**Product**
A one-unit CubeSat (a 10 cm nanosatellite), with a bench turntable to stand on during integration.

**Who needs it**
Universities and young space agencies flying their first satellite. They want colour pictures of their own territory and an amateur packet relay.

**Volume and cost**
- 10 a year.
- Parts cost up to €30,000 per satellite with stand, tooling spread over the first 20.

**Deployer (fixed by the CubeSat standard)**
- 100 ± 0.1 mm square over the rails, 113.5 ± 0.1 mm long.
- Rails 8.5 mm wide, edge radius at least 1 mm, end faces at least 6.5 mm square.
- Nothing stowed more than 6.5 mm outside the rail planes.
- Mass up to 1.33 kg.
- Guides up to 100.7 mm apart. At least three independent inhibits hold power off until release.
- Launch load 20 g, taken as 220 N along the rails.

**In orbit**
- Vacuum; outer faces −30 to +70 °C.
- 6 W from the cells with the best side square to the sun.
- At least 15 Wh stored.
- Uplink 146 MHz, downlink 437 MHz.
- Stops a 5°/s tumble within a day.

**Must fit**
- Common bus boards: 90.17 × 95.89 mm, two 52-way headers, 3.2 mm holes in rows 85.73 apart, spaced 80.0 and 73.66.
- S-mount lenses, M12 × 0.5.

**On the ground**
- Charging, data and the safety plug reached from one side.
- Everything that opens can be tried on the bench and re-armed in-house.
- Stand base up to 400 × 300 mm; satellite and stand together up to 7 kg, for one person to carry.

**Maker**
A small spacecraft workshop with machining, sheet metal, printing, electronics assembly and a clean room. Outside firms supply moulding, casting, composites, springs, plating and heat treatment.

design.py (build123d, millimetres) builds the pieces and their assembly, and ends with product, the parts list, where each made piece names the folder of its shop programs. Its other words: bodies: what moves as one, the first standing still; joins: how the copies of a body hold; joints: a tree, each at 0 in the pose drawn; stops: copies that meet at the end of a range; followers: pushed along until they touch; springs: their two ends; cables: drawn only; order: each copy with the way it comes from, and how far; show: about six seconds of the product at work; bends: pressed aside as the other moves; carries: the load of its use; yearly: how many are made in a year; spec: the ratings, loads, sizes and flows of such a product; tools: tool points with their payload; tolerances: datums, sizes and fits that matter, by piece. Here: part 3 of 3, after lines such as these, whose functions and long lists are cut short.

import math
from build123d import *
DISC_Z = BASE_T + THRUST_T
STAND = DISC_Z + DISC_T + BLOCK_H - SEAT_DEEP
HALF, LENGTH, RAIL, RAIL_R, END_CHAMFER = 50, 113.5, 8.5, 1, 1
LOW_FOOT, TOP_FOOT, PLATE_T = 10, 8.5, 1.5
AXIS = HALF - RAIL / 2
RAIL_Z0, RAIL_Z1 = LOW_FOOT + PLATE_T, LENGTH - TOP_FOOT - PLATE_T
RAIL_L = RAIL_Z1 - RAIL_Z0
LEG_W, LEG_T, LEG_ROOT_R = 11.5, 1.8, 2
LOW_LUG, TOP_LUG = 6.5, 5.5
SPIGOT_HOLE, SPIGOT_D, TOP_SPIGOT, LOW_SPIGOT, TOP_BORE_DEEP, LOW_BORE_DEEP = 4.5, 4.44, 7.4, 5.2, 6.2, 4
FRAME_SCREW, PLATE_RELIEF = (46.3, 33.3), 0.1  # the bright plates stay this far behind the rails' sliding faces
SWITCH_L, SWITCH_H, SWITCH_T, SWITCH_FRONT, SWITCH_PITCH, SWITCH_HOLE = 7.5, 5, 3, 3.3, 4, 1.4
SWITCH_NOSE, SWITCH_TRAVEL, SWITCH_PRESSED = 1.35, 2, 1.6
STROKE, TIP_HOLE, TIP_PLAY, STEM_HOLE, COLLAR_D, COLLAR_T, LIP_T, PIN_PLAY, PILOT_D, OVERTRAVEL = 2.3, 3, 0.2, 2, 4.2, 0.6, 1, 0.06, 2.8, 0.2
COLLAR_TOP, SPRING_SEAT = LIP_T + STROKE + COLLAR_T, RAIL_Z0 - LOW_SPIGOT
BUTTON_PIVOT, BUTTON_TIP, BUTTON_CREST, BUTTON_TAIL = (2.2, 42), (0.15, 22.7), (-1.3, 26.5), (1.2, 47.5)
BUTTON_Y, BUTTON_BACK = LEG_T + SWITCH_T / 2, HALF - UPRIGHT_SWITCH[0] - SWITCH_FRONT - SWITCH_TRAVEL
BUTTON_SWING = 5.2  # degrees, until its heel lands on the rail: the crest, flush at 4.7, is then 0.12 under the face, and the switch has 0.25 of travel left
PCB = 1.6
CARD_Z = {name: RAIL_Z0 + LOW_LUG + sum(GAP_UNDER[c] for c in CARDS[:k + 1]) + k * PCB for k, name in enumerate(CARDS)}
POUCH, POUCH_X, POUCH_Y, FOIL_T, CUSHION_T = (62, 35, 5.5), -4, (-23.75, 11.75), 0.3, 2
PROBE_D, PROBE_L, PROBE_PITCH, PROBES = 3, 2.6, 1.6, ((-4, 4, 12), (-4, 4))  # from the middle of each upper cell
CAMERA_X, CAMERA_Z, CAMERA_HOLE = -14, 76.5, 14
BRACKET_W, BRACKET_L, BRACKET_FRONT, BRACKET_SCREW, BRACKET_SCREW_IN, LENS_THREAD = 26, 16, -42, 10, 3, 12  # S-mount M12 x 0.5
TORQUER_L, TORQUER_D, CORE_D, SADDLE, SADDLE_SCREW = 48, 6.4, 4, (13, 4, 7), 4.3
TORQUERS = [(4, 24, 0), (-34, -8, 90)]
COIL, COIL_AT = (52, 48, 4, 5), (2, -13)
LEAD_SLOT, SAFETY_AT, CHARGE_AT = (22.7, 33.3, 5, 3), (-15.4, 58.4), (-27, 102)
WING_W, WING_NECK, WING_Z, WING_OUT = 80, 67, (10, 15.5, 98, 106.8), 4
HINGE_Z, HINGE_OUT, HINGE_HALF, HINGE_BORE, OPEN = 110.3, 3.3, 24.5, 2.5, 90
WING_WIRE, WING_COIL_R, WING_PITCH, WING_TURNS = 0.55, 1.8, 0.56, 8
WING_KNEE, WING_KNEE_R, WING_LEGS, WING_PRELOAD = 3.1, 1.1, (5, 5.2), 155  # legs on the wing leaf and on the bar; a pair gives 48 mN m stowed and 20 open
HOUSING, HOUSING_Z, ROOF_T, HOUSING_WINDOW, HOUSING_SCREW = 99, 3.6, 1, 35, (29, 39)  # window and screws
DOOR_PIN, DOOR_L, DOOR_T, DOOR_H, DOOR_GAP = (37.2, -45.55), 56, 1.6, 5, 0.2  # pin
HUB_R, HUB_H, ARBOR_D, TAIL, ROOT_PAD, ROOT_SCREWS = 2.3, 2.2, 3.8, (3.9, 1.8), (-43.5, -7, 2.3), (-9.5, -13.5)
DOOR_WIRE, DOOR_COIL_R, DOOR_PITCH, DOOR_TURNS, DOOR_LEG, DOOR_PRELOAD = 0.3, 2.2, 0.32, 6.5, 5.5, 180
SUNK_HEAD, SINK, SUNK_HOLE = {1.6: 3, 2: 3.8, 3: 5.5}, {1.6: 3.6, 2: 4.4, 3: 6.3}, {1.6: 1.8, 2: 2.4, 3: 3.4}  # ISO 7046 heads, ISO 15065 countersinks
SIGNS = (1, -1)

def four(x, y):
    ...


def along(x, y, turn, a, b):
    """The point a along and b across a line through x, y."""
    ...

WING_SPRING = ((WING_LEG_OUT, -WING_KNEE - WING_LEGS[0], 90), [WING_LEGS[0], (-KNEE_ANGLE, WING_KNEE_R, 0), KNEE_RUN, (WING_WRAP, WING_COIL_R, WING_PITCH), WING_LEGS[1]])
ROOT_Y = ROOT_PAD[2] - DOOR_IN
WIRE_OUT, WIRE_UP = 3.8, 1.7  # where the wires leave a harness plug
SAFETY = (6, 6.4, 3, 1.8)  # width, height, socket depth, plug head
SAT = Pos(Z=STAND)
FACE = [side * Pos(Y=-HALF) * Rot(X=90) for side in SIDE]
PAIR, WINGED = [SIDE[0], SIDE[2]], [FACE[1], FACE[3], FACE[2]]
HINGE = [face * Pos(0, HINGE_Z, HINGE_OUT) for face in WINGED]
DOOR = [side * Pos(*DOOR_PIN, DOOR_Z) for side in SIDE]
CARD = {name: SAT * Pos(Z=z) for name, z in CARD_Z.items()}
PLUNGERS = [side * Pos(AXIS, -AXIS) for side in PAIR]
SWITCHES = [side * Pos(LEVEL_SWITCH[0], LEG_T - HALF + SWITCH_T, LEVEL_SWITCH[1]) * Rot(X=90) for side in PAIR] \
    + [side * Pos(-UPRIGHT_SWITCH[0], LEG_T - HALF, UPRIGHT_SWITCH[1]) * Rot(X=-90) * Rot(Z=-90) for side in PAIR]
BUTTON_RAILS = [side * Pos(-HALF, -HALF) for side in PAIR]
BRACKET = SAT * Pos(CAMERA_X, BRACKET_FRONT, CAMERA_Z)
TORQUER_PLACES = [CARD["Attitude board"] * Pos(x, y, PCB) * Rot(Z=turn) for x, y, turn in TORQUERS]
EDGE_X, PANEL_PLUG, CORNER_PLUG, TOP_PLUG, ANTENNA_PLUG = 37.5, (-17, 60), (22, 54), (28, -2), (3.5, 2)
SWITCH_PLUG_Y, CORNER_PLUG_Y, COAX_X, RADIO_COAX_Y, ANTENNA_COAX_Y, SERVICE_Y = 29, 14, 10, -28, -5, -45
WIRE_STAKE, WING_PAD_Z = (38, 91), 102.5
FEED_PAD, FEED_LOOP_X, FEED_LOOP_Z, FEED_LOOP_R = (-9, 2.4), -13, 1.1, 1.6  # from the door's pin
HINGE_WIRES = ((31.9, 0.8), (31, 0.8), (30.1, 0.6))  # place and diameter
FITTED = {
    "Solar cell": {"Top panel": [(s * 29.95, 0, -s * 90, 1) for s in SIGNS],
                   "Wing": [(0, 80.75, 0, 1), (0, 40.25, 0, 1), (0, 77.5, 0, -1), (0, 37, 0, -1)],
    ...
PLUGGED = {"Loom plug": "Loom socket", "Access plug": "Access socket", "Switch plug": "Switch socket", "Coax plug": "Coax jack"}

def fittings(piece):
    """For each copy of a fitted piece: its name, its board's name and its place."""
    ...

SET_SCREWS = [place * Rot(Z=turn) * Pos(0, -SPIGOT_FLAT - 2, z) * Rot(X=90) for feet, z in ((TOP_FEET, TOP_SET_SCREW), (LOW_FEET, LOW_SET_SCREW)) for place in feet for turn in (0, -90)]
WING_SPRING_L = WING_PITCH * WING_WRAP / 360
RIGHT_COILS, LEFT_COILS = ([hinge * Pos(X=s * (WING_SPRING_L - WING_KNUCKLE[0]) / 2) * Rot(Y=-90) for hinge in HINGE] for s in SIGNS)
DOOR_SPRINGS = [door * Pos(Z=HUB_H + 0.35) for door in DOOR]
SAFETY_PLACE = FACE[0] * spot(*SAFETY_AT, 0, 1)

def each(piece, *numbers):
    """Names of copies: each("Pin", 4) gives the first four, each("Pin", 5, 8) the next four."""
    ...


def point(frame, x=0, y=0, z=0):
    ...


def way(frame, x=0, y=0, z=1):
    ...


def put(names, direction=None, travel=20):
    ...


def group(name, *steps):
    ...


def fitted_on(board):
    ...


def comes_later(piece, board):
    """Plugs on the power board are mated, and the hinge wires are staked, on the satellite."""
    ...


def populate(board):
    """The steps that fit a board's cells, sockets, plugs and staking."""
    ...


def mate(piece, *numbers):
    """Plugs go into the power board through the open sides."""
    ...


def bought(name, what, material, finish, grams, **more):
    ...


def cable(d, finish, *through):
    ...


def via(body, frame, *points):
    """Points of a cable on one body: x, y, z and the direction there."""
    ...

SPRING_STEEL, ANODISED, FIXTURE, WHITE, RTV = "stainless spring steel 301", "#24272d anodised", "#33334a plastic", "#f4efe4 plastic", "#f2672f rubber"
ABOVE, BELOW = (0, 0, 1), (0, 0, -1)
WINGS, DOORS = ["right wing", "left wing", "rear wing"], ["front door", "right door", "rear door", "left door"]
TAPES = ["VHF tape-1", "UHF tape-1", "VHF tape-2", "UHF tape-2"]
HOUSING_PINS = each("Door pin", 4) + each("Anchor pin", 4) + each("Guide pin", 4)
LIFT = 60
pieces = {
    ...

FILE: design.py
    **bought("Coax jack", "U.FL coaxial jack 50 ohm", "brass C260", "brass", 0.02), **bought("Coax plug", "U.FL coaxial plug 50 ohm", "brass C260", "brass", 0.05),
    **bought("Service socket", "service socket 2 x 20, 1.27 pitch, side entry, 1 A", "PBT-GF30", "black plastic", 2.5),
    **bought("Charge socket", "charging socket 2 way, side entry, 5 V 1 A", "PA6", WHITE, 0.2),
    **bought("Safety socket", "safety socket 2 way, top entry, 1 A", "PA6", WHITE, 0.2), **bought("Safety plug", "remove-before-flight shorting plug 2 way", "PA6", WHITE, 0.3),
    **bought("Heater", "metal film resistor 0204, 20 ohm, pulsed at 7.4 V for 3 to 6 s", "glass", "#5b8fc7 paint", 0.1),
    **bought("Tab staking", "RTV 566 silicone, dab over a cell tab", "silicone", RTV, 0.03), **bought("Sensor staking", "RTV 566 silicone, dab over a thermistor", "silicone", RTV, 0.13),
    **bought("Socket staking", "RTV 566 silicone, fillet round a socket", "silicone", RTV, 0.12), **bought("Bead staking", "RTV 566 silicone, bead", "silicone", RTV, 0.04),
    **bought("Baffle staking", "silver-filled conductive silicone, bead at each end of the sun baffle", "silicone", "chrome", 0.04),
    **bought("Wire staking", "RTV 566 silicone, strain relief over wires", "silicone", RTV, 0.01),
}

moving = {
    **{name: [f"Wing-{k + 1}", f"Wing leaf-{k + 1}", *each("Wing screw", 4 * k + 1, 4 * k + 4), *fitted_on(f"Wing-{k + 1}")] for k, name in enumerate(WINGS)},
    **{name: [f"Antenna door-{k + 1}", TAPES[k], *each("Root screw", 2 * k + 1, 2 * k + 2)] for k, name in enumerate(DOORS)},
    **{f"plunger {n}": [f"Plunger-{n}"] for n in (1, 2)},
    **{f"rail button {n}": [f"Rail button-{n}"] for n in (1, 2)},
    **{f"switch {n}": [f"Switch button-{n}"] for n in range(1, 5)},
    "safety plug": ["Safety plug-1"],
}

joins = [[name, board, "solder" if any(word in piece for word in ("socket", "pins", "jack")) or piece in ("Heater", "Cell tab", "Cell thermistor", "Photodiode") else "glue"]
         for piece in FITTED if piece not in PLUGGED for name, board, _ in fittings(piece)]
joins += [[name, name.replace(plug, socket), "press"] for plug, socket in PLUGGED.items() for name, _, _ in fittings(plug)]
joins += [[f"Pouch cell-{n}", "Heater foil-1", "glue"] for n in (1, 2)] + [[f"Pouch cell-{n + 2}", f"Pouch cell-{n}", "glue"] for n in (1, 2)]
joins += [["Battery cushion-1", "Battery clamp-1", "glue"]]
joins += [[f"Cell thermistor-{n}", f"Pouch cell-{cell}", "glue"] for n, cell in enumerate([3] * len(PROBES[0]) + [4] * len(PROBES[1]), 1)]
joins += [[f"Button pin-{n}", f"Button rail-{n}", "press"] for n in (1, 2)]
joins += [[f"Hinge bush-{n}", f"Fixed leaf-{(n + 1) // 2}", "press"] for n in range(1, 7)]
joins += [[name, "Antenna housing-1", "press"] for name in HOUSING_PINS]
joins += [join for n in range(1, 5) for join in ([f"Tie spring-{n + 3}", f"Anchor pin-{n}", "tie"], [f"Door line-{n}", f"Tie spring-{n + 3}", "tie"])]
joins += [join for n in (1, 2, 3) for join in ([f"Tie spring-{n}", f"Tie block-{2 * n}", "tie"], [f"Wing line-{n}", f"Tie spring-{n}", "tie"])]

joints = [
    {"name": "turntable", "type": "hinge", "on": "base", "moves": "turntable", "at": [0, 0, DISC_Z], "axis": [0, 0, 1], "holds_by": ["Wave washer-1", "Disc-1"]},
    {"name": "release", "type": "slide", "on": "turntable", "moves": "satellite", "at": [0, 0, STAND], "axis": [0, 0, 1], "range": [0, LIFT], "lifts_off": True, "comes_out": True},
    *[{"name": name, "type": "hinge", "on": "satellite", "moves": name, "at": point(HINGE[k]), "axis": way(HINGE[k], -1, 0, 0), "range": [0, OPEN],
       "holds_by": [f"Wing line-{k + 1}", f"Wing-{k + 1}"]} for k, name in enumerate(WINGS)],
    *[{"name": name, "type": "hinge", "on": "satellite", "moves": name, "at": point(DOOR[k], z=DOOR_H / 2), "axis": [0, 0, 1], "range": [0, OPEN],
       "holds_by": [f"Door line-{k + 1}", f"Antenna door-{k + 1}"]} for k, name in enumerate(DOORS)],
    *[{"name": f"plunger {k + 1}", "type": "slide", "on": "satellite", "moves": f"plunger {k + 1}", "at": point(place, z=COLLAR_TOP), "axis": [0, 0, -1],
       "range": [-OVERTRAVEL, STROKE]} for k, place in enumerate(PLUNGERS)],
    *[{"name": f"rail button {k + 1}", "type": "hinge", "on": "satellite", "moves": f"rail button {k + 1}", "at": point(place, BUTTON_PIVOT[0], BUTTON_Y, BUTTON_PIVOT[1]),
       "axis": way(place, 0, -1, 0), "range": [0, BUTTON_SWING]} for k, place in enumerate(BUTTON_RAILS)],
    *[{"name": f"switch {k + 1}", "type": "slide", "on": "satellite", "moves": f"switch {k + 1}", "at": point(place, SWITCH_NOSE, -SWITCH_FRONT, SWITCH_T / 2),
       "axis": way(place, 0, 1, 0), "range": [-pressed, round(SWITCH_TRAVEL - pressed, 2)]} for k, (place, pressed) in enumerate(zip(SWITCHES, (SWITCH_PRESSED, SWITCH_PRESSED, 0, 0)))],
    {"name": "safety plug", "type": "slide", "on": "satellite", "moves": "safety plug", "at": point(SAFETY_PLACE), "axis": [0, -1, 0], "range": [0, 12], "comes_out": True,
     "holds_by": ["Safety plug-1", "Safety socket-1"]},
]

stops = [{"joint": name, "at": OPEN, "between": [f"Wing leaf-{k + 1}", f"Fixed leaf-{k + 1}"]} for k, name in enumerate(WINGS)]
stops += [{"joint": name, "at": 0, "between": [f"Wing-{k + 1}", f"Tie block-{2 * k + 1}"]} for k, name in enumerate(WINGS)]
stops += [{"joint": name, "at": angle, "between": [f"Antenna door-{k + 1}", "Antenna housing-1"]} for k, name in enumerate(DOORS) for angle in (0, OPEN)]
stops += [{"joint": f"plunger {n}", "at": STROKE, "between": [f"Plunger-{n}", f"Plunger foot-{n}"]} for n in (1, 2)]
stops += [{"joint": f"rail button {n}", "at": angle, "between": [f"Rail button-{n}", f"Button rail-{n}"]} for n in (1, 2) for angle in (0, BUTTON_SWING)]

springs = [{"copy": f"{name}-{k + 1}", "from": ["satellite", point(place, -WING_COIL_R, -WING_LEGS[1], hand * WING_SPRING_L)], "to": [WINGS[k], point(place, *WING_SPRING[0][:2])]}
           for name, hand, places in (("Wing spring", 1, RIGHT_COILS), ("Left-hand wing spring", -1, LEFT_COILS)) for k, place in enumerate(places)]
springs += [{"copy": f"Door spring-{k + 1}", "from": ["satellite", point(place, -DOOR_LEG, DOOR_COIL_R, DOOR_PITCH * DOOR_TURNS)],
             "to": [DOORS[k], point(place, -DOOR_LEG, -DOOR_COIL_R)]} for k, place in enumerate(DOOR_SPRINGS)]
springs += [{"copy": f"Plunger spring-{k + 1}", "from": ["satellite", point(place, z=SPRING_SEAT)], "to": [f"plunger {k + 1}", point(place, z=COLLAR_TOP)]} for k, place in enumerate(PLUNGERS)]

order = [
    group("radio", *populate("Radio board-1"), put("Radio shield-1", BELOW), put(each("Shield screw", 4), ABOVE)),
    group("power", *populate("Power board-1")),
    group("clamp", put("Battery clamp-1"), put("Battery cushion-1", BELOW)),
    group("battery", *populate("Battery board-1"), put(each("Pouch cell", 2), ABOVE), put(each("Pouch cell", 3, 4), ABOVE), put(each("Battery post", 4), ABOVE),
          put(each("Post screw", 4), BELOW), put("@clamp", ABOVE), put(each("Clamp screw", 4), ABOVE)),
    group("computer", *populate("Computer board-1")),
    group("optics", put("Camera bracket-1"), put("Image sensor-1", (0, 1, 0)), put(each("Sensor screw", 2), (0, 1, 0)), put("Lens-1", (0, -1, 0)), put("Focus lock screw-1", BELOW)),
    group("camera", *populate("Camera board-1"), put("@optics", BELOW), put(each("Bracket screw", 2), ABOVE)),
    *[group(f"torquer {k + 1}", put(f"Torque rod-{k + 1}"), put(f"Saddle-{2 * k + 1}", way(place, 1, 0, 0)), put(f"Saddle-{2 * k + 2}", way(place, -1, 0, 0)))
      for k, place in enumerate(TORQUER_PLACES)],

    group("attitude", *populate("Attitude board-1"), put("@torquer 1", ABOVE), put("@torquer 2", ABOVE), put(each("Saddle screw", 8), BELOW)),
    *[group(f"plunger rail {k + 1}", put(f"Plunger rail-{k + 1}"), put([f"Switch-{k + 1}", f"Switch button-{k + 1}"], way(side, 0, 1, 0)),
            put(each("Switch screw", 4 * k + 1, 4 * k + 2), way(side, 0, -1, 0))) for k, side in enumerate(PAIR)],
    *[group(f"button rail {k + 1}", put(f"Button rail-{k + 1}"), put(f"Rail button-{k + 1}", way(side, -1, 0, 0)), put(f"Button pin-{k + 1}", way(side, 0, 1, 0)),
            put([f"Switch-{k + 3}", f"Switch button-{k + 3}"], way(side, 1, 0, 0)), put(each("Switch screw", 4 * k + 3, 4 * k + 4), way(side, 0, -1, 0))) for k, side in enumerate(PAIR)],
    *[group(name, put(f"Antenna door-{k + 1}"), put(f"Door spring-{k + 1}", ABOVE), put(TAPES[k], ABOVE),
            *[{"put": [screw_], "path": [way(DOOR[k], 0, 4.2, 0), [0, 0, 10]]} for screw_ in each("Root screw", 2 * k + 1, 2 * k + 2)]) for k, name in enumerate(DOORS)],
    group("antenna board", *populate("Antenna board-1")),
    group("antenna", put("Antenna housing-1"), put(HOUSING_PINS, BELOW), put(each("Tie spring", 4, 7), BELOW), *[put(f"@{name}", BELOW) for name in DOORS],
          put("@antenna board", BELOW), put(each("Module screw", 2), BELOW), {"put": each("Door line", 4), "in_place": "tied"}),
    *[group(board.lower(), *populate(board)) for board in ("Top panel-1", "Rear panel-1", "Side panel-1", "Side panel-2", "Wing-1", "Wing-2", "Wing-3")],
    group("access panel-1", *populate("Access panel-1"), put("Safety plug-1", (0, -1, 0))),
    *[group(f"hinge {k + 1}", put(f"Fixed leaf-{k + 1}"), put(f"Hinge bush-{2 * k + 1}", way(hinge, 1, 0, 0)), put(f"Hinge bush-{2 * k + 2}", way(hinge, -1, 0, 0)),
            put(f"Wing spring-{k + 1}", way(hinge)), put(f"Left-hand wing spring-{k + 1}", way(hinge)), put(f"Wing leaf-{k + 1}", way(hinge)),
            put(f"Hinge pin-{k + 1}", way(hinge, 1, 0, 0), 55), put(f"Pin screw-{2 * k + 1}", way(hinge, 1, 0, 0)), put(f"Pin screw-{2 * k + 2}", way(hinge, -1, 0, 0)))
      for k, hinge in enumerate(HINGE)],
    group("satellite",
          put("Bottom plate-1"), put(each("Stack rod", 4), ABOVE),
          *[step for spacer, board in ((each("Short spacer", 4), "radio"), (each("Short spacer", 5, 8), "power"), (each("Short spacer", 9, 12), "battery"),
                                       (each("Middle spacer", 4), "computer"), (each("Long spacer", 4), "camera"), (each("Short spacer", 13, 16), "attitude"))
            for step in (put(spacer, ABOVE, 100), put(f"@{board}", ABOVE, 100))],
          put(each("Stack shim", 4), ABOVE), put(each("Stack nut", 4), ABOVE),
          *[{"put": [f"@{kind} rail {k + 1}"], "path": [[0, 0, LOW_SPIGOT + 0.2], way(side, 25 * s, -25, 0)]} for k, side in enumerate(PAIR) for kind, s in (("plunger", 1), ("button", -1))],
          put(each("Frame screw", 4), BELOW), put("Top plate-1", ABOVE), put(each("Frame screw", 5, 8), ABOVE), put(each("Stack screw", 4), ABOVE), *mate("Switch plug", 1, 2, 3, 4),
          put(each("Plunger spring", 2), BELOW), put(each("Plunger", 2), BELOW, 25), put(each("Plunger foot", 2) + each("Bottom foot", 2), BELOW), put(each("Top foot", 4), ABOVE),
          *[put(f"Foot screw-{n}", way(place), 10) for n, place in enumerate(SET_SCREWS, 1)],
          put("@antenna", BELOW), put(each("Housing screw", 4), BELOW), *mate("Loom plug", 5),
          put("@top panel-1", ABOVE), put(each("Panel washer", 5, 8), ABOVE), put(each("Panel screw", 5, 8), ABOVE), *mate("Loom plug", 2),
          # The satellite is dead until the access panel is plugged in, and that comes with the safety plug fitted
          put("@access panel-1", way(FACE[0])), put(each("Panel washer", 4), way(FACE[0])), put(each("Panel screw", 4), way(FACE[0])), *mate("Access plug", 1),
          # The rear panel comes before the sides, since its plug goes in through the right one
          *[step for k, panel_, plug in ((2, "Rear panel-1", 3), (0, "Side panel-1", 1), (1, "Side panel-2", 4)) for face in [WINGED[k]] for step in (
              *mate("Loom plug", plug), put(f"@{panel_.lower()}", way(face)), put(each("Side screw", 4 * k + 1, 4 * k + 4), way(face)),
              put(each("Tie block", 2 * k + 1, 2 * k + 2), way(face)), put(each("Tie screw", 4 * k + 1, 4 * k + 4), way(face)), {"put": [f"Tie spring-{k + 1}"], "in_place": "threaded"},
              put(f"@hinge {k + 1}", way(face)), put(each("Hinge screw", 4 * k + 1, 4 * k + 4), way(face)),
              put(f"@wing-{k + 1}", way(face)), put(each("Wing screw", 4 * k + 1, 4 * k + 4), way(face)),
              # The hinge wires are soldered and staked with the wing open, before it is folded and tied
              {"put": [name for piece in FITTED for name, board, _ in fittings(piece) if board in (panel_, f"Wing-{k + 1}") and comes_later(piece, board)], "in_place": "poured"},
              {"put": [f"Wing line-{k + 1}"], "in_place": "tied"})]),
    put("Base-1"), put("Pivot insert-1", ABOVE), put("Thrust washer-1", ABOVE), put("Disc-1", ABOVE), put("Wave washer-1", ABOVE), put("Pivot screw-1", ABOVE, 40),
    put(each("Foot block", 4) + each("Trial block", 2), ABOVE), put(each("Block screw", 12), ABOVE, 40), put("@satellite", ABOVE, 30),
]


def named_in(steps):
    return [name for step in steps for name in (named_in(step["steps"]) if "group" in step else step["put"]) if name[0] != "@"]


turntable = ["Disc-1", *each("Foot block", 4), *each("Block screw", 8)]
base = ["Base-1", "Pivot insert-1", "Thrust washer-1", "Wave washer-1", "Pivot screw-1", *each("Trial block", 2), *each("Block screw", 9, 12)]
satellite = [name for name in named_in(order) if name not in base + turntable + sum(moving.values(), [])]

# Supply rails, on the stacking bus and the looms:
#   PV       2 cells in series, 4.7 V 0.45 A a face: an ideal diode for each string, 0.03 V -> panel looms -> three solar inhibits in series and a step-up charger for each axis -> pack.
#            The chargers balance the cells, stop outside 0 to 60 C by their own thermistors, and start on a flat pack
#   WARM     4.4 V 0.2 A from any lit array, behind its solar inhibits: diodes and fuse -> bus -> the foil's second winding. A thermostat of its own on the battery board
#            runs it from under 6 C up to 10 C, with no pack and no computer, so a cold, flat pack warms until the chargers start
#   CHARGE   5 V 1 A on the ground: charging socket -> access panel's loom -> fuse and diode -> the y charger; it works with the safety plug in
#   PACK     four pouches 2S2P, 6.2 to 8.4 V, 19 Wh, fused 3 A: cell leads -> battery board -> bus -> power board
#   VBAT     the pack behind two high-side inhibits and one in the return, 3 A: battery heater, regulators and load switches
#   +3V3     2 A step-down, on above 7.0 V and off under 6.2 V: computer.  +5V  2 A step-down, which runs only with +3V3
#   Switched by the computer: RADIO 5 V 1 A (0.5 W transmitter), ATTITUDE 5 V 0.5 A, CAMERA 3.3 V 0.5 A (a switch rated from 2.7 V), and from VBAT, fused 1 A a loom,
#            PANELS (top, access) and RELEASE (side and rear panels, antenna board)
# Stop circuit: each of the four rail switches opens one inhibit through its own lead; those of VBAT's two high-side inhibits also open two of each axis's solar inhibits, through diodes. Their gates return through a transistor on the access panel,
#            which the safety plug shorts: with the plug in, that panel off or a wire broken, the satellite is dead.
# Earth: the radio board's ground plane meets the shield at its four screws, and the frame at one stack rod.
# Wing and door heaters, 0.4 A: one transistor each, set over the loom's I2C pair, behind an arm switch that a timer closes for 6 s; one door's heater at a time.
# Torquers: one DRV8837 bridge each on the attitude board, 0.1 A.  Camera: flat cable to its board, which has a frame of RAM.
# Sun sensors on all six faces, and thermistors: a converter on each panel, read over its loom.
# Antennas: two coaxial leads, a transformer for VHF and a lattice balun for UHF, a jumper with a slack loop across each door's hinge.
RED, PALE, DARK, COPPER = "#e8442c rubber", "white rubber", "black rubber", "copper"
LOOM_D, LOOM_X, PLUG_X, PLUG_Z, LOOM_R = 1.8, 47.3, EDGE_X + WIRE_OUT, CARD_Z["Power board"] + PCB + WIRE_UP, 5.5
INSIDE, LOOP_X, DROP_X = HALF - WIRE_UP, 46.2, PLUG_X + LOOM_R


def down_to_power(y):
    return [(DROP_X, y, PLUG_Z + LOOM_R, 0, 0, -1), (PLUG_X, y, PLUG_Z, -1, 0, 0)]


def lead(d, finish, frame, *points):
    return cable(d, finish, via("satellite", frame, *points))


def cell_pads():
    """x and y of each pouch's plus and minus pad, and the height at which its leads leave it."""
    return [(POUCH_X + POUCH[0] / 2 + FOIL_T + (k + 0.5) * POUCH[2] + 1, (y - 6.5 + 9.5 * k, y - 3.5 + 9.5 * k), FOIL_T + (k + 0.5) * POUCH[2]) for k in range(2) for y in POUCH_Y]


FOIL_PADS = [(POUCH_X + POUCH[0] / 2 + 4, sum(POUCH_Y) / 2 + y) for y in (4.5, 1.5, -1.5, -4.5)]
COIL_LEADS = [(*along(x, y, turn, 0, -TORQUER_D / 2), turn - 90, SADDLE[2] / 2) for x, y, turn in TORQUERS] + [(COIL_AT[0], COIL_AT[1] + COIL[1] / 2 - COIL[2], -90, COIL[3] / 2)]
COIL_PADS = [[along(x, y, turn, high, s * 1.25) for s in SIGNS] for x, y, turn, high in COIL_LEADS]
FLEX_SOCKET, SUN_SENSOR, SUN_PAD = (CAMERA_X, -8), (20.7, 38), (LEAD_SLOT[0] + 1, LEAD_SLOT[1] - 5)

cables = []
for side in PAIR:
    # Each panel's loom has its slack behind that panel, which can so be held off to reach its plug
    slack = [(x, 47.6, CORNER_PLUG[1] + z, 1, 0, 0) for x, z in ((-6, 5), (9, -4), (23, 4.5))]
    cables += [lead(LOOM_D, RED, side, (INSIDE, PANEL_PLUG[0], PANEL_PLUG[1] - WIRE_OUT, 0, 0, -1), (INSIDE, -23, 50, 0, -1, 0), (INSIDE, -29, 56, 0, 0, 1), (LOOM_X, -29, 80, 0, 0, 1),
                    (LOOP_X, -35, 86, 0, -1, 0), (LOOP_X, -41, 80, 0, 0, -1), (LOOP_X, -41, 61, 0, 0, -1), (LOOP_X, -34, 54, 0, 1, 0), (LOOP_X, PANEL_PLUG[0] - 8, 54, 0, 1, 0),
                    *down_to_power(PANEL_PLUG[0])),
               lead(LOOM_D, RED, side, (WIRE_OUT - CORNER_PLUG[0], INSIDE, CORNER_PLUG[1], 1, 0, 0), *slack, (37, 46.9, CORNER_PLUG[1], 1, 0, 0), (LOOP_X, 38, CORNER_PLUG[1], 0, -1, 0),
                    (DROP_X, CORNER_PLUG_Y + 9, CORNER_PLUG[1], 0, -1, 0), *down_to_power(CORNER_PLUG_Y))]
    cables += [lead(1, PALE, side, (45.3, s * (HALF - LEG_T - SWITCH_T), 24, 0, -s, 0), (47, s * (SWITCH_PLUG_Y + 6), 24, 0, -s, 0), (LOOM_X, s * SWITCH_PLUG_Y, 30, 0, 0, 1),
                    (LOOM_X, s * SWITCH_PLUG_Y, PLUG_Z - 4, 0, 0, 1), (LOOM_X - 4, s * SWITCH_PLUG_Y, PLUG_Z, -1, 0, 0), (PLUG_X, s * SWITCH_PLUG_Y, PLUG_Z, -1, 0, 0)) for s in SIGNS]
top_y, top_z, low_y, low_z = TOP_PLUG[1], RAIL_Z1 + PLATE_T - WIRE_UP, ANTENNA_PLUG[1], HOUSING_Z + WIRE_UP
cables += [lead(LOOM_D, RED, SAT, (TOP_PLUG[0] + WIRE_OUT, top_y, top_z, 1, 0, 0), (43.1 - LOOM_R, top_y, top_z, 1, 0, 0), (43.1, top_y, top_z - LOOM_R, 0, 0, -1),
                (DROP_X, top_y, 70, 0, 0, -1), *down_to_power(top_y)),
           lead(LOOM_D, RED, SAT, (ANTENNA_PLUG[0] - WIRE_OUT, low_y, low_z, -1, 0, 0), (-9.5, low_y, 9.7, -1, 0, 1), (-19, low_y, 14, -1, 0, 0), (-38, low_y, 14, -1, 0, 0),
                (-DROP_X, low_y, 23, 0, 0, 1), (-DROP_X, low_y, PLUG_Z - LOOM_R, 0, 0, 1), (-PLUG_X, low_y, PLUG_Z, 1, 0, 0))]
cables += [lead(1.1, DARK, SAT * Pos(X=s * COAX_X), (0, RADIO_COAX_Y - WIRE_OUT, CARD_Z["Radio board"] - WIRE_UP, 0, -1, 0), (0, -37.3, 19.3, 0, 0, -1), (s * 3, -33, 13.8, s, 1, 0),
                (s * 10, -30, 13.8, s, 0, 0), (s * 22, -30, 13.8, s, 0, 0), (s * 26, -26, 13.8, 0, 1, 0), (s * 22, -22, 13.8, -s, 0, 0), (s * 5, -22, 13.8, -s, 0, 0), (0, -15, 9.6, 0, 1, -1.6), (0, ANTENNA_COAX_Y - WIRE_OUT, low_z, 0, 1, 0)) for s in SIGNS]
battery, attitude = CARD["Battery board"] * Pos(Z=PCB), CARD["Attitude board"] * Pos(Z=PCB)
cables += [lead(0.9, finish, battery, (POUCH_X + POUCH[0] / 2, y, high, 1, 0, 0), (x - high, y, high, 1, 0, 0), (x, y, 0, 0, 0, -1))
           for x, ys, high in cell_pads() for y, finish in zip(ys, (RED, DARK))]
cables += [lead(0.4, PALE, battery, (POUCH_X + POUCH[0] / 2, y, FOIL_T, 1, 0, 0), (x, y, 0.2, 1, 0, 0)) for x, y in FOIL_PADS]
cables += [lead(0.5, COPPER, attitude * Pos(x, y) * Rot(Z=turn), (0, s * 1.25, high, 1, 0, 0), (high, s * 1.25, 0, 0, 0, -1)) for x, y, turn, high in COIL_LEADS for s in SIGNS]
cables += [lead(0.3, "#c9821e rubber", SAT, (CAMERA_X, BRACKET_FRONT + BRACKET_L + PCB + 2, CAMERA_Z + 3.5, 0, 1, 0), (CAMERA_X, FLEX_SOCKET[1] - 4.4, CARD_Z["Camera board"] - 1, 0, 1, 0))]
# Each feed has 19.7 free beyond its staking, stowed as a hairpin behind the root screws; the open door draws it out to 13.8
feed_x, feed_y, feed_top = *FEED_PAD, FEED_LOOP_Z + 2 * FEED_LOOP_R
cables += [cable(0.3, PALE, via("satellite", door, (feed_x, feed_y, -DOOR_GAP, 0, 0, 1), (feed_x - DOOR_GAP - FEED_LOOP_Z, feed_y, FEED_LOOP_Z, -1, 0, 0), (FEED_LOOP_X, feed_y, FEED_LOOP_Z, -1, 0, 0),
                                (FEED_LOOP_X - FEED_LOOP_R, feed_y, FEED_LOOP_Z + FEED_LOOP_R, 0, 0, 1), (FEED_LOOP_X, feed_y, feed_top, 1, 0, 0), (ROOT_PAD[1], feed_y, feed_top, 1, 0, 0)),
                 via(DOORS[k], door, (ROOT_PAD[1] + 1.4, 1.3, 3.4, 0, -1, -0.8), (ROOT_PAD[1], ROOT_Y + 0.3, DOOR_H / 2, -1, 0, 0), (ROOT_SCREWS[0] + 1.7, ROOT_Y + 0.3, DOOR_H / 2, -1, 0, 0)))
           for k, door in enumerate(DOOR)]
cables += [lead(0.6, PALE, FACE[0], (SUN_SENSOR[0], SUN_SENSOR[1] - 1.5, PCB + 0.3, 0, -1, 0.3), (SUN_SENSOR[0] + 0.3, LEAD_SLOT[1], 4, 0.3, -1, 0.3), (SUN_PAD[0] - 0.3, LEAD_SLOT[1] - 1.5, 4.4, 1, 0.3, -0.2),
                (SUN_PAD[0], LEAD_SLOT[1], 0.8, 0, 0, -1), (SUN_PAD[0], LEAD_SLOT[1] - 2.5, -1.2, 0, -1, 0), (*SUN_PAD, 0, 0, -0.5, 1))]
cables += [cable(d, finish, via("satellite", face, (s * (WIRE_STAKE[0] + x - 31), WIRE_STAKE[1] + 2.5, 2.3, -0.5 * s, 1, 0), (s * (x + 0.8), 103.5, 2.2, -0.3 * s, 1, 0),
                                (s * x, HINGE_Z - 0.3, 0.7, 0, 1, 0)),
                 via(WINGS[k], face, (s * x, HINGE_Z + 2.2, 3.1, 0, 0, 1), (s * x, HINGE_Z - 0.3, WING_OUT + 1.1, 0, -1, -0.1), (s * x, 106.6, WING_OUT - 0.7, 0, -1, -0.1), (s * x, WING_PAD_Z, WING_OUT - d / 2, 0, -1, 0)))
           for k, face in enumerate(WINGED) for s in SIGNS for (x, d), finish in zip(HINGE_WIRES, (RED, RED, PALE))]
cables += [cable(1.3, RED, via("safety plug", SAFETY_PLACE, (-1.2, -SAFETY[1] / 2, 3.9, -0.3, -1, 0), (-11, -18.5, 6.4, -0.55, -1, 0.2), (-16.8, -37.5, 10.4, 0, -1, 0.15),
                               (-10.5, -43.3, 12, 1, 0, 0), (0.5, -30.5, 10.4, 0.4, 1, -0.2), (3.6, -11, 6.4, -0.05, 1, -0.25), (1.2, -SAFETY[1] / 2, 3.9, -0.3, 1, -0.1)))]

# The deployer takes 100 and 113.5 over the rails, each within 0.1 (CubeSat Design Specification). Feet, plates and rail add up to the length;
# the width runs from a sliding face through spigots and plate to the other. The frame is held square and to size in a jig while its screws are tightened
FRAME_BAND, SPIGOT_ZONE, FRAME_SCREW_ZONE, SLIDING_RA = 0.02, 0.03, 0.05, 1.6


def sliding(*points):
    return [{"at": p, "place": FRAME_BAND, "ra": SLIDING_RA} for p in points]


def plate_bands():
    seat, spigots = (AXIS, AXIS - SPIGOT_HOLE), [(x, y, PLATE_T / 2) for x, y in four(AXIS, AXIS)]
    return {"datums": [(*seat, PLATE_T), *spigots[:2]],
            "features": [{"at": (*seat, 0), "place": FRAME_BAND}, *[{"at": p, "size": "H7", "position": SPIGOT_ZONE} for p in spigots],
                         *[{"at": (x, y, PLATE_T), "d": SUNK_HOLE[2], "position": FRAME_SCREW_ZONE} for x, y in four(*FRAME_SCREW)]]}


def rail_bands(hand):
    middle, seat = hand * RAIL / 2, (hand * RAIL / 2, RAIL)
    spigots = [(middle, (RAIL + SPIGOT_D) / 2, z) for z in (-PLATE_T / 2, RAIL_L + PLATE_T / 2)]
    faces = [(0, RAIL - RAIL_R, RAIL_L / 2), (middle, 0, RAIL_L / 2)]
    threads = [(hand * (HALF - FRAME_SCREW[0]), HALF - FRAME_SCREW[1], z) for z in (LOW_LUG / 2, RAIL_L - TOP_LUG / 2)]
    return {"datums": [(*seat, 0), spigots[0], faces[0]],
            "features": [{"at": (*seat, RAIL_L), "place": FRAME_BAND}, *sliding(*faces), *[{"at": p, "size": "h9", "position": SPIGOT_ZONE} for p in spigots],
                         *[{"at": p, "d": 2, "position": FRAME_SCREW_ZONE} for p in threads]]}


def foot_bands(height):
    land, faces = RAIL / 2 - 2 * END_CHAMFER, [(-RAIL / 2, 0, height - 2 * END_CHAMFER), (0, -RAIL / 2, height - 2 * END_CHAMFER)]
    return {"datums": [(RAIL / 2 - RAIL_R, 0, 0), (0, 0, PLATE_T), faces[0]], "features": [{"at": (land, 0, height), "place": FRAME_BAND}, *sliding(*faces)]}


tolerances = {"Bottom plate": plate_bands(), "Top plate": plate_bands(), "Button rail": rail_bands(1), "Plunger rail": rail_bands(-1),
              "Top foot": foot_bands(TOP_FOOT), "Bottom foot": foot_bands(LOW_FOOT), "Plunger foot": foot_bands(LOW_FOOT)}

product = {
    "name": "One-unit CubeSat with three solar wings, on its integration turntable",
    "yearly": 10,
    "pieces": pieces,
    "bodies": {"base": base, "turntable": turntable, "satellite": satellite, **moving},
    "joins": joins,
    "joints": joints,
    "stops": stops,
    "springs": springs,
    "followers": [{"joint": f"plunger {n}", "between": [f"Plunger-{n}", f"Foot block-{6 - 2 * n}"], "toward": 1} for n in (1, 2)]
    + [{"joint": f"switch {n}", "between": [f"Switch button-{n}", pusher], "toward": -1} for n, pusher in enumerate(each("Plunger", 2) + each("Rail button", 2), 1)],
    "bends": [[f"Wing line-{n}", f"Wing-{n}"] for n in (1, 2, 3)] + [[f"Door line-{n}", f"Antenna door-{n}"] for n in range(1, 5)],
    "cables": cables,
    "tools": [{"on": "Lens-1", "at": point(BRACKET, y=-7.5), "payload_kg": 0}],
    # 1,120 g is the satellite; the fixture's 5,105 g are an estimate from its sizes. Rails and feet bear 20 g of launch load.
    "spec": {"grams": 1120 + 5105, "volts": 7.4, "watts": 7.2, "mates": [["Camera bracket-1", "M12x0.5"]],
             "hot": {"Heater foil-1": 25, **dict.fromkeys(each("Heater", 14), 160)}},
    "carries": [{"on": each("Top foot", 4), "newtons": 220}],
    "tolerances": tolerances,
    "order": order,
    "show": [{"move": {"safety plug": 12}, "seconds": 0.6}, {"move": {"release": LIFT}, "seconds": 1.2}, {"move": {name: OPEN for name in DOORS}, "seconds": 1},
             {"move": {name: OPEN for name in WINGS}, "seconds": 1.2}, {"move": {"turntable": 180}, "seconds": 2.4}],
}
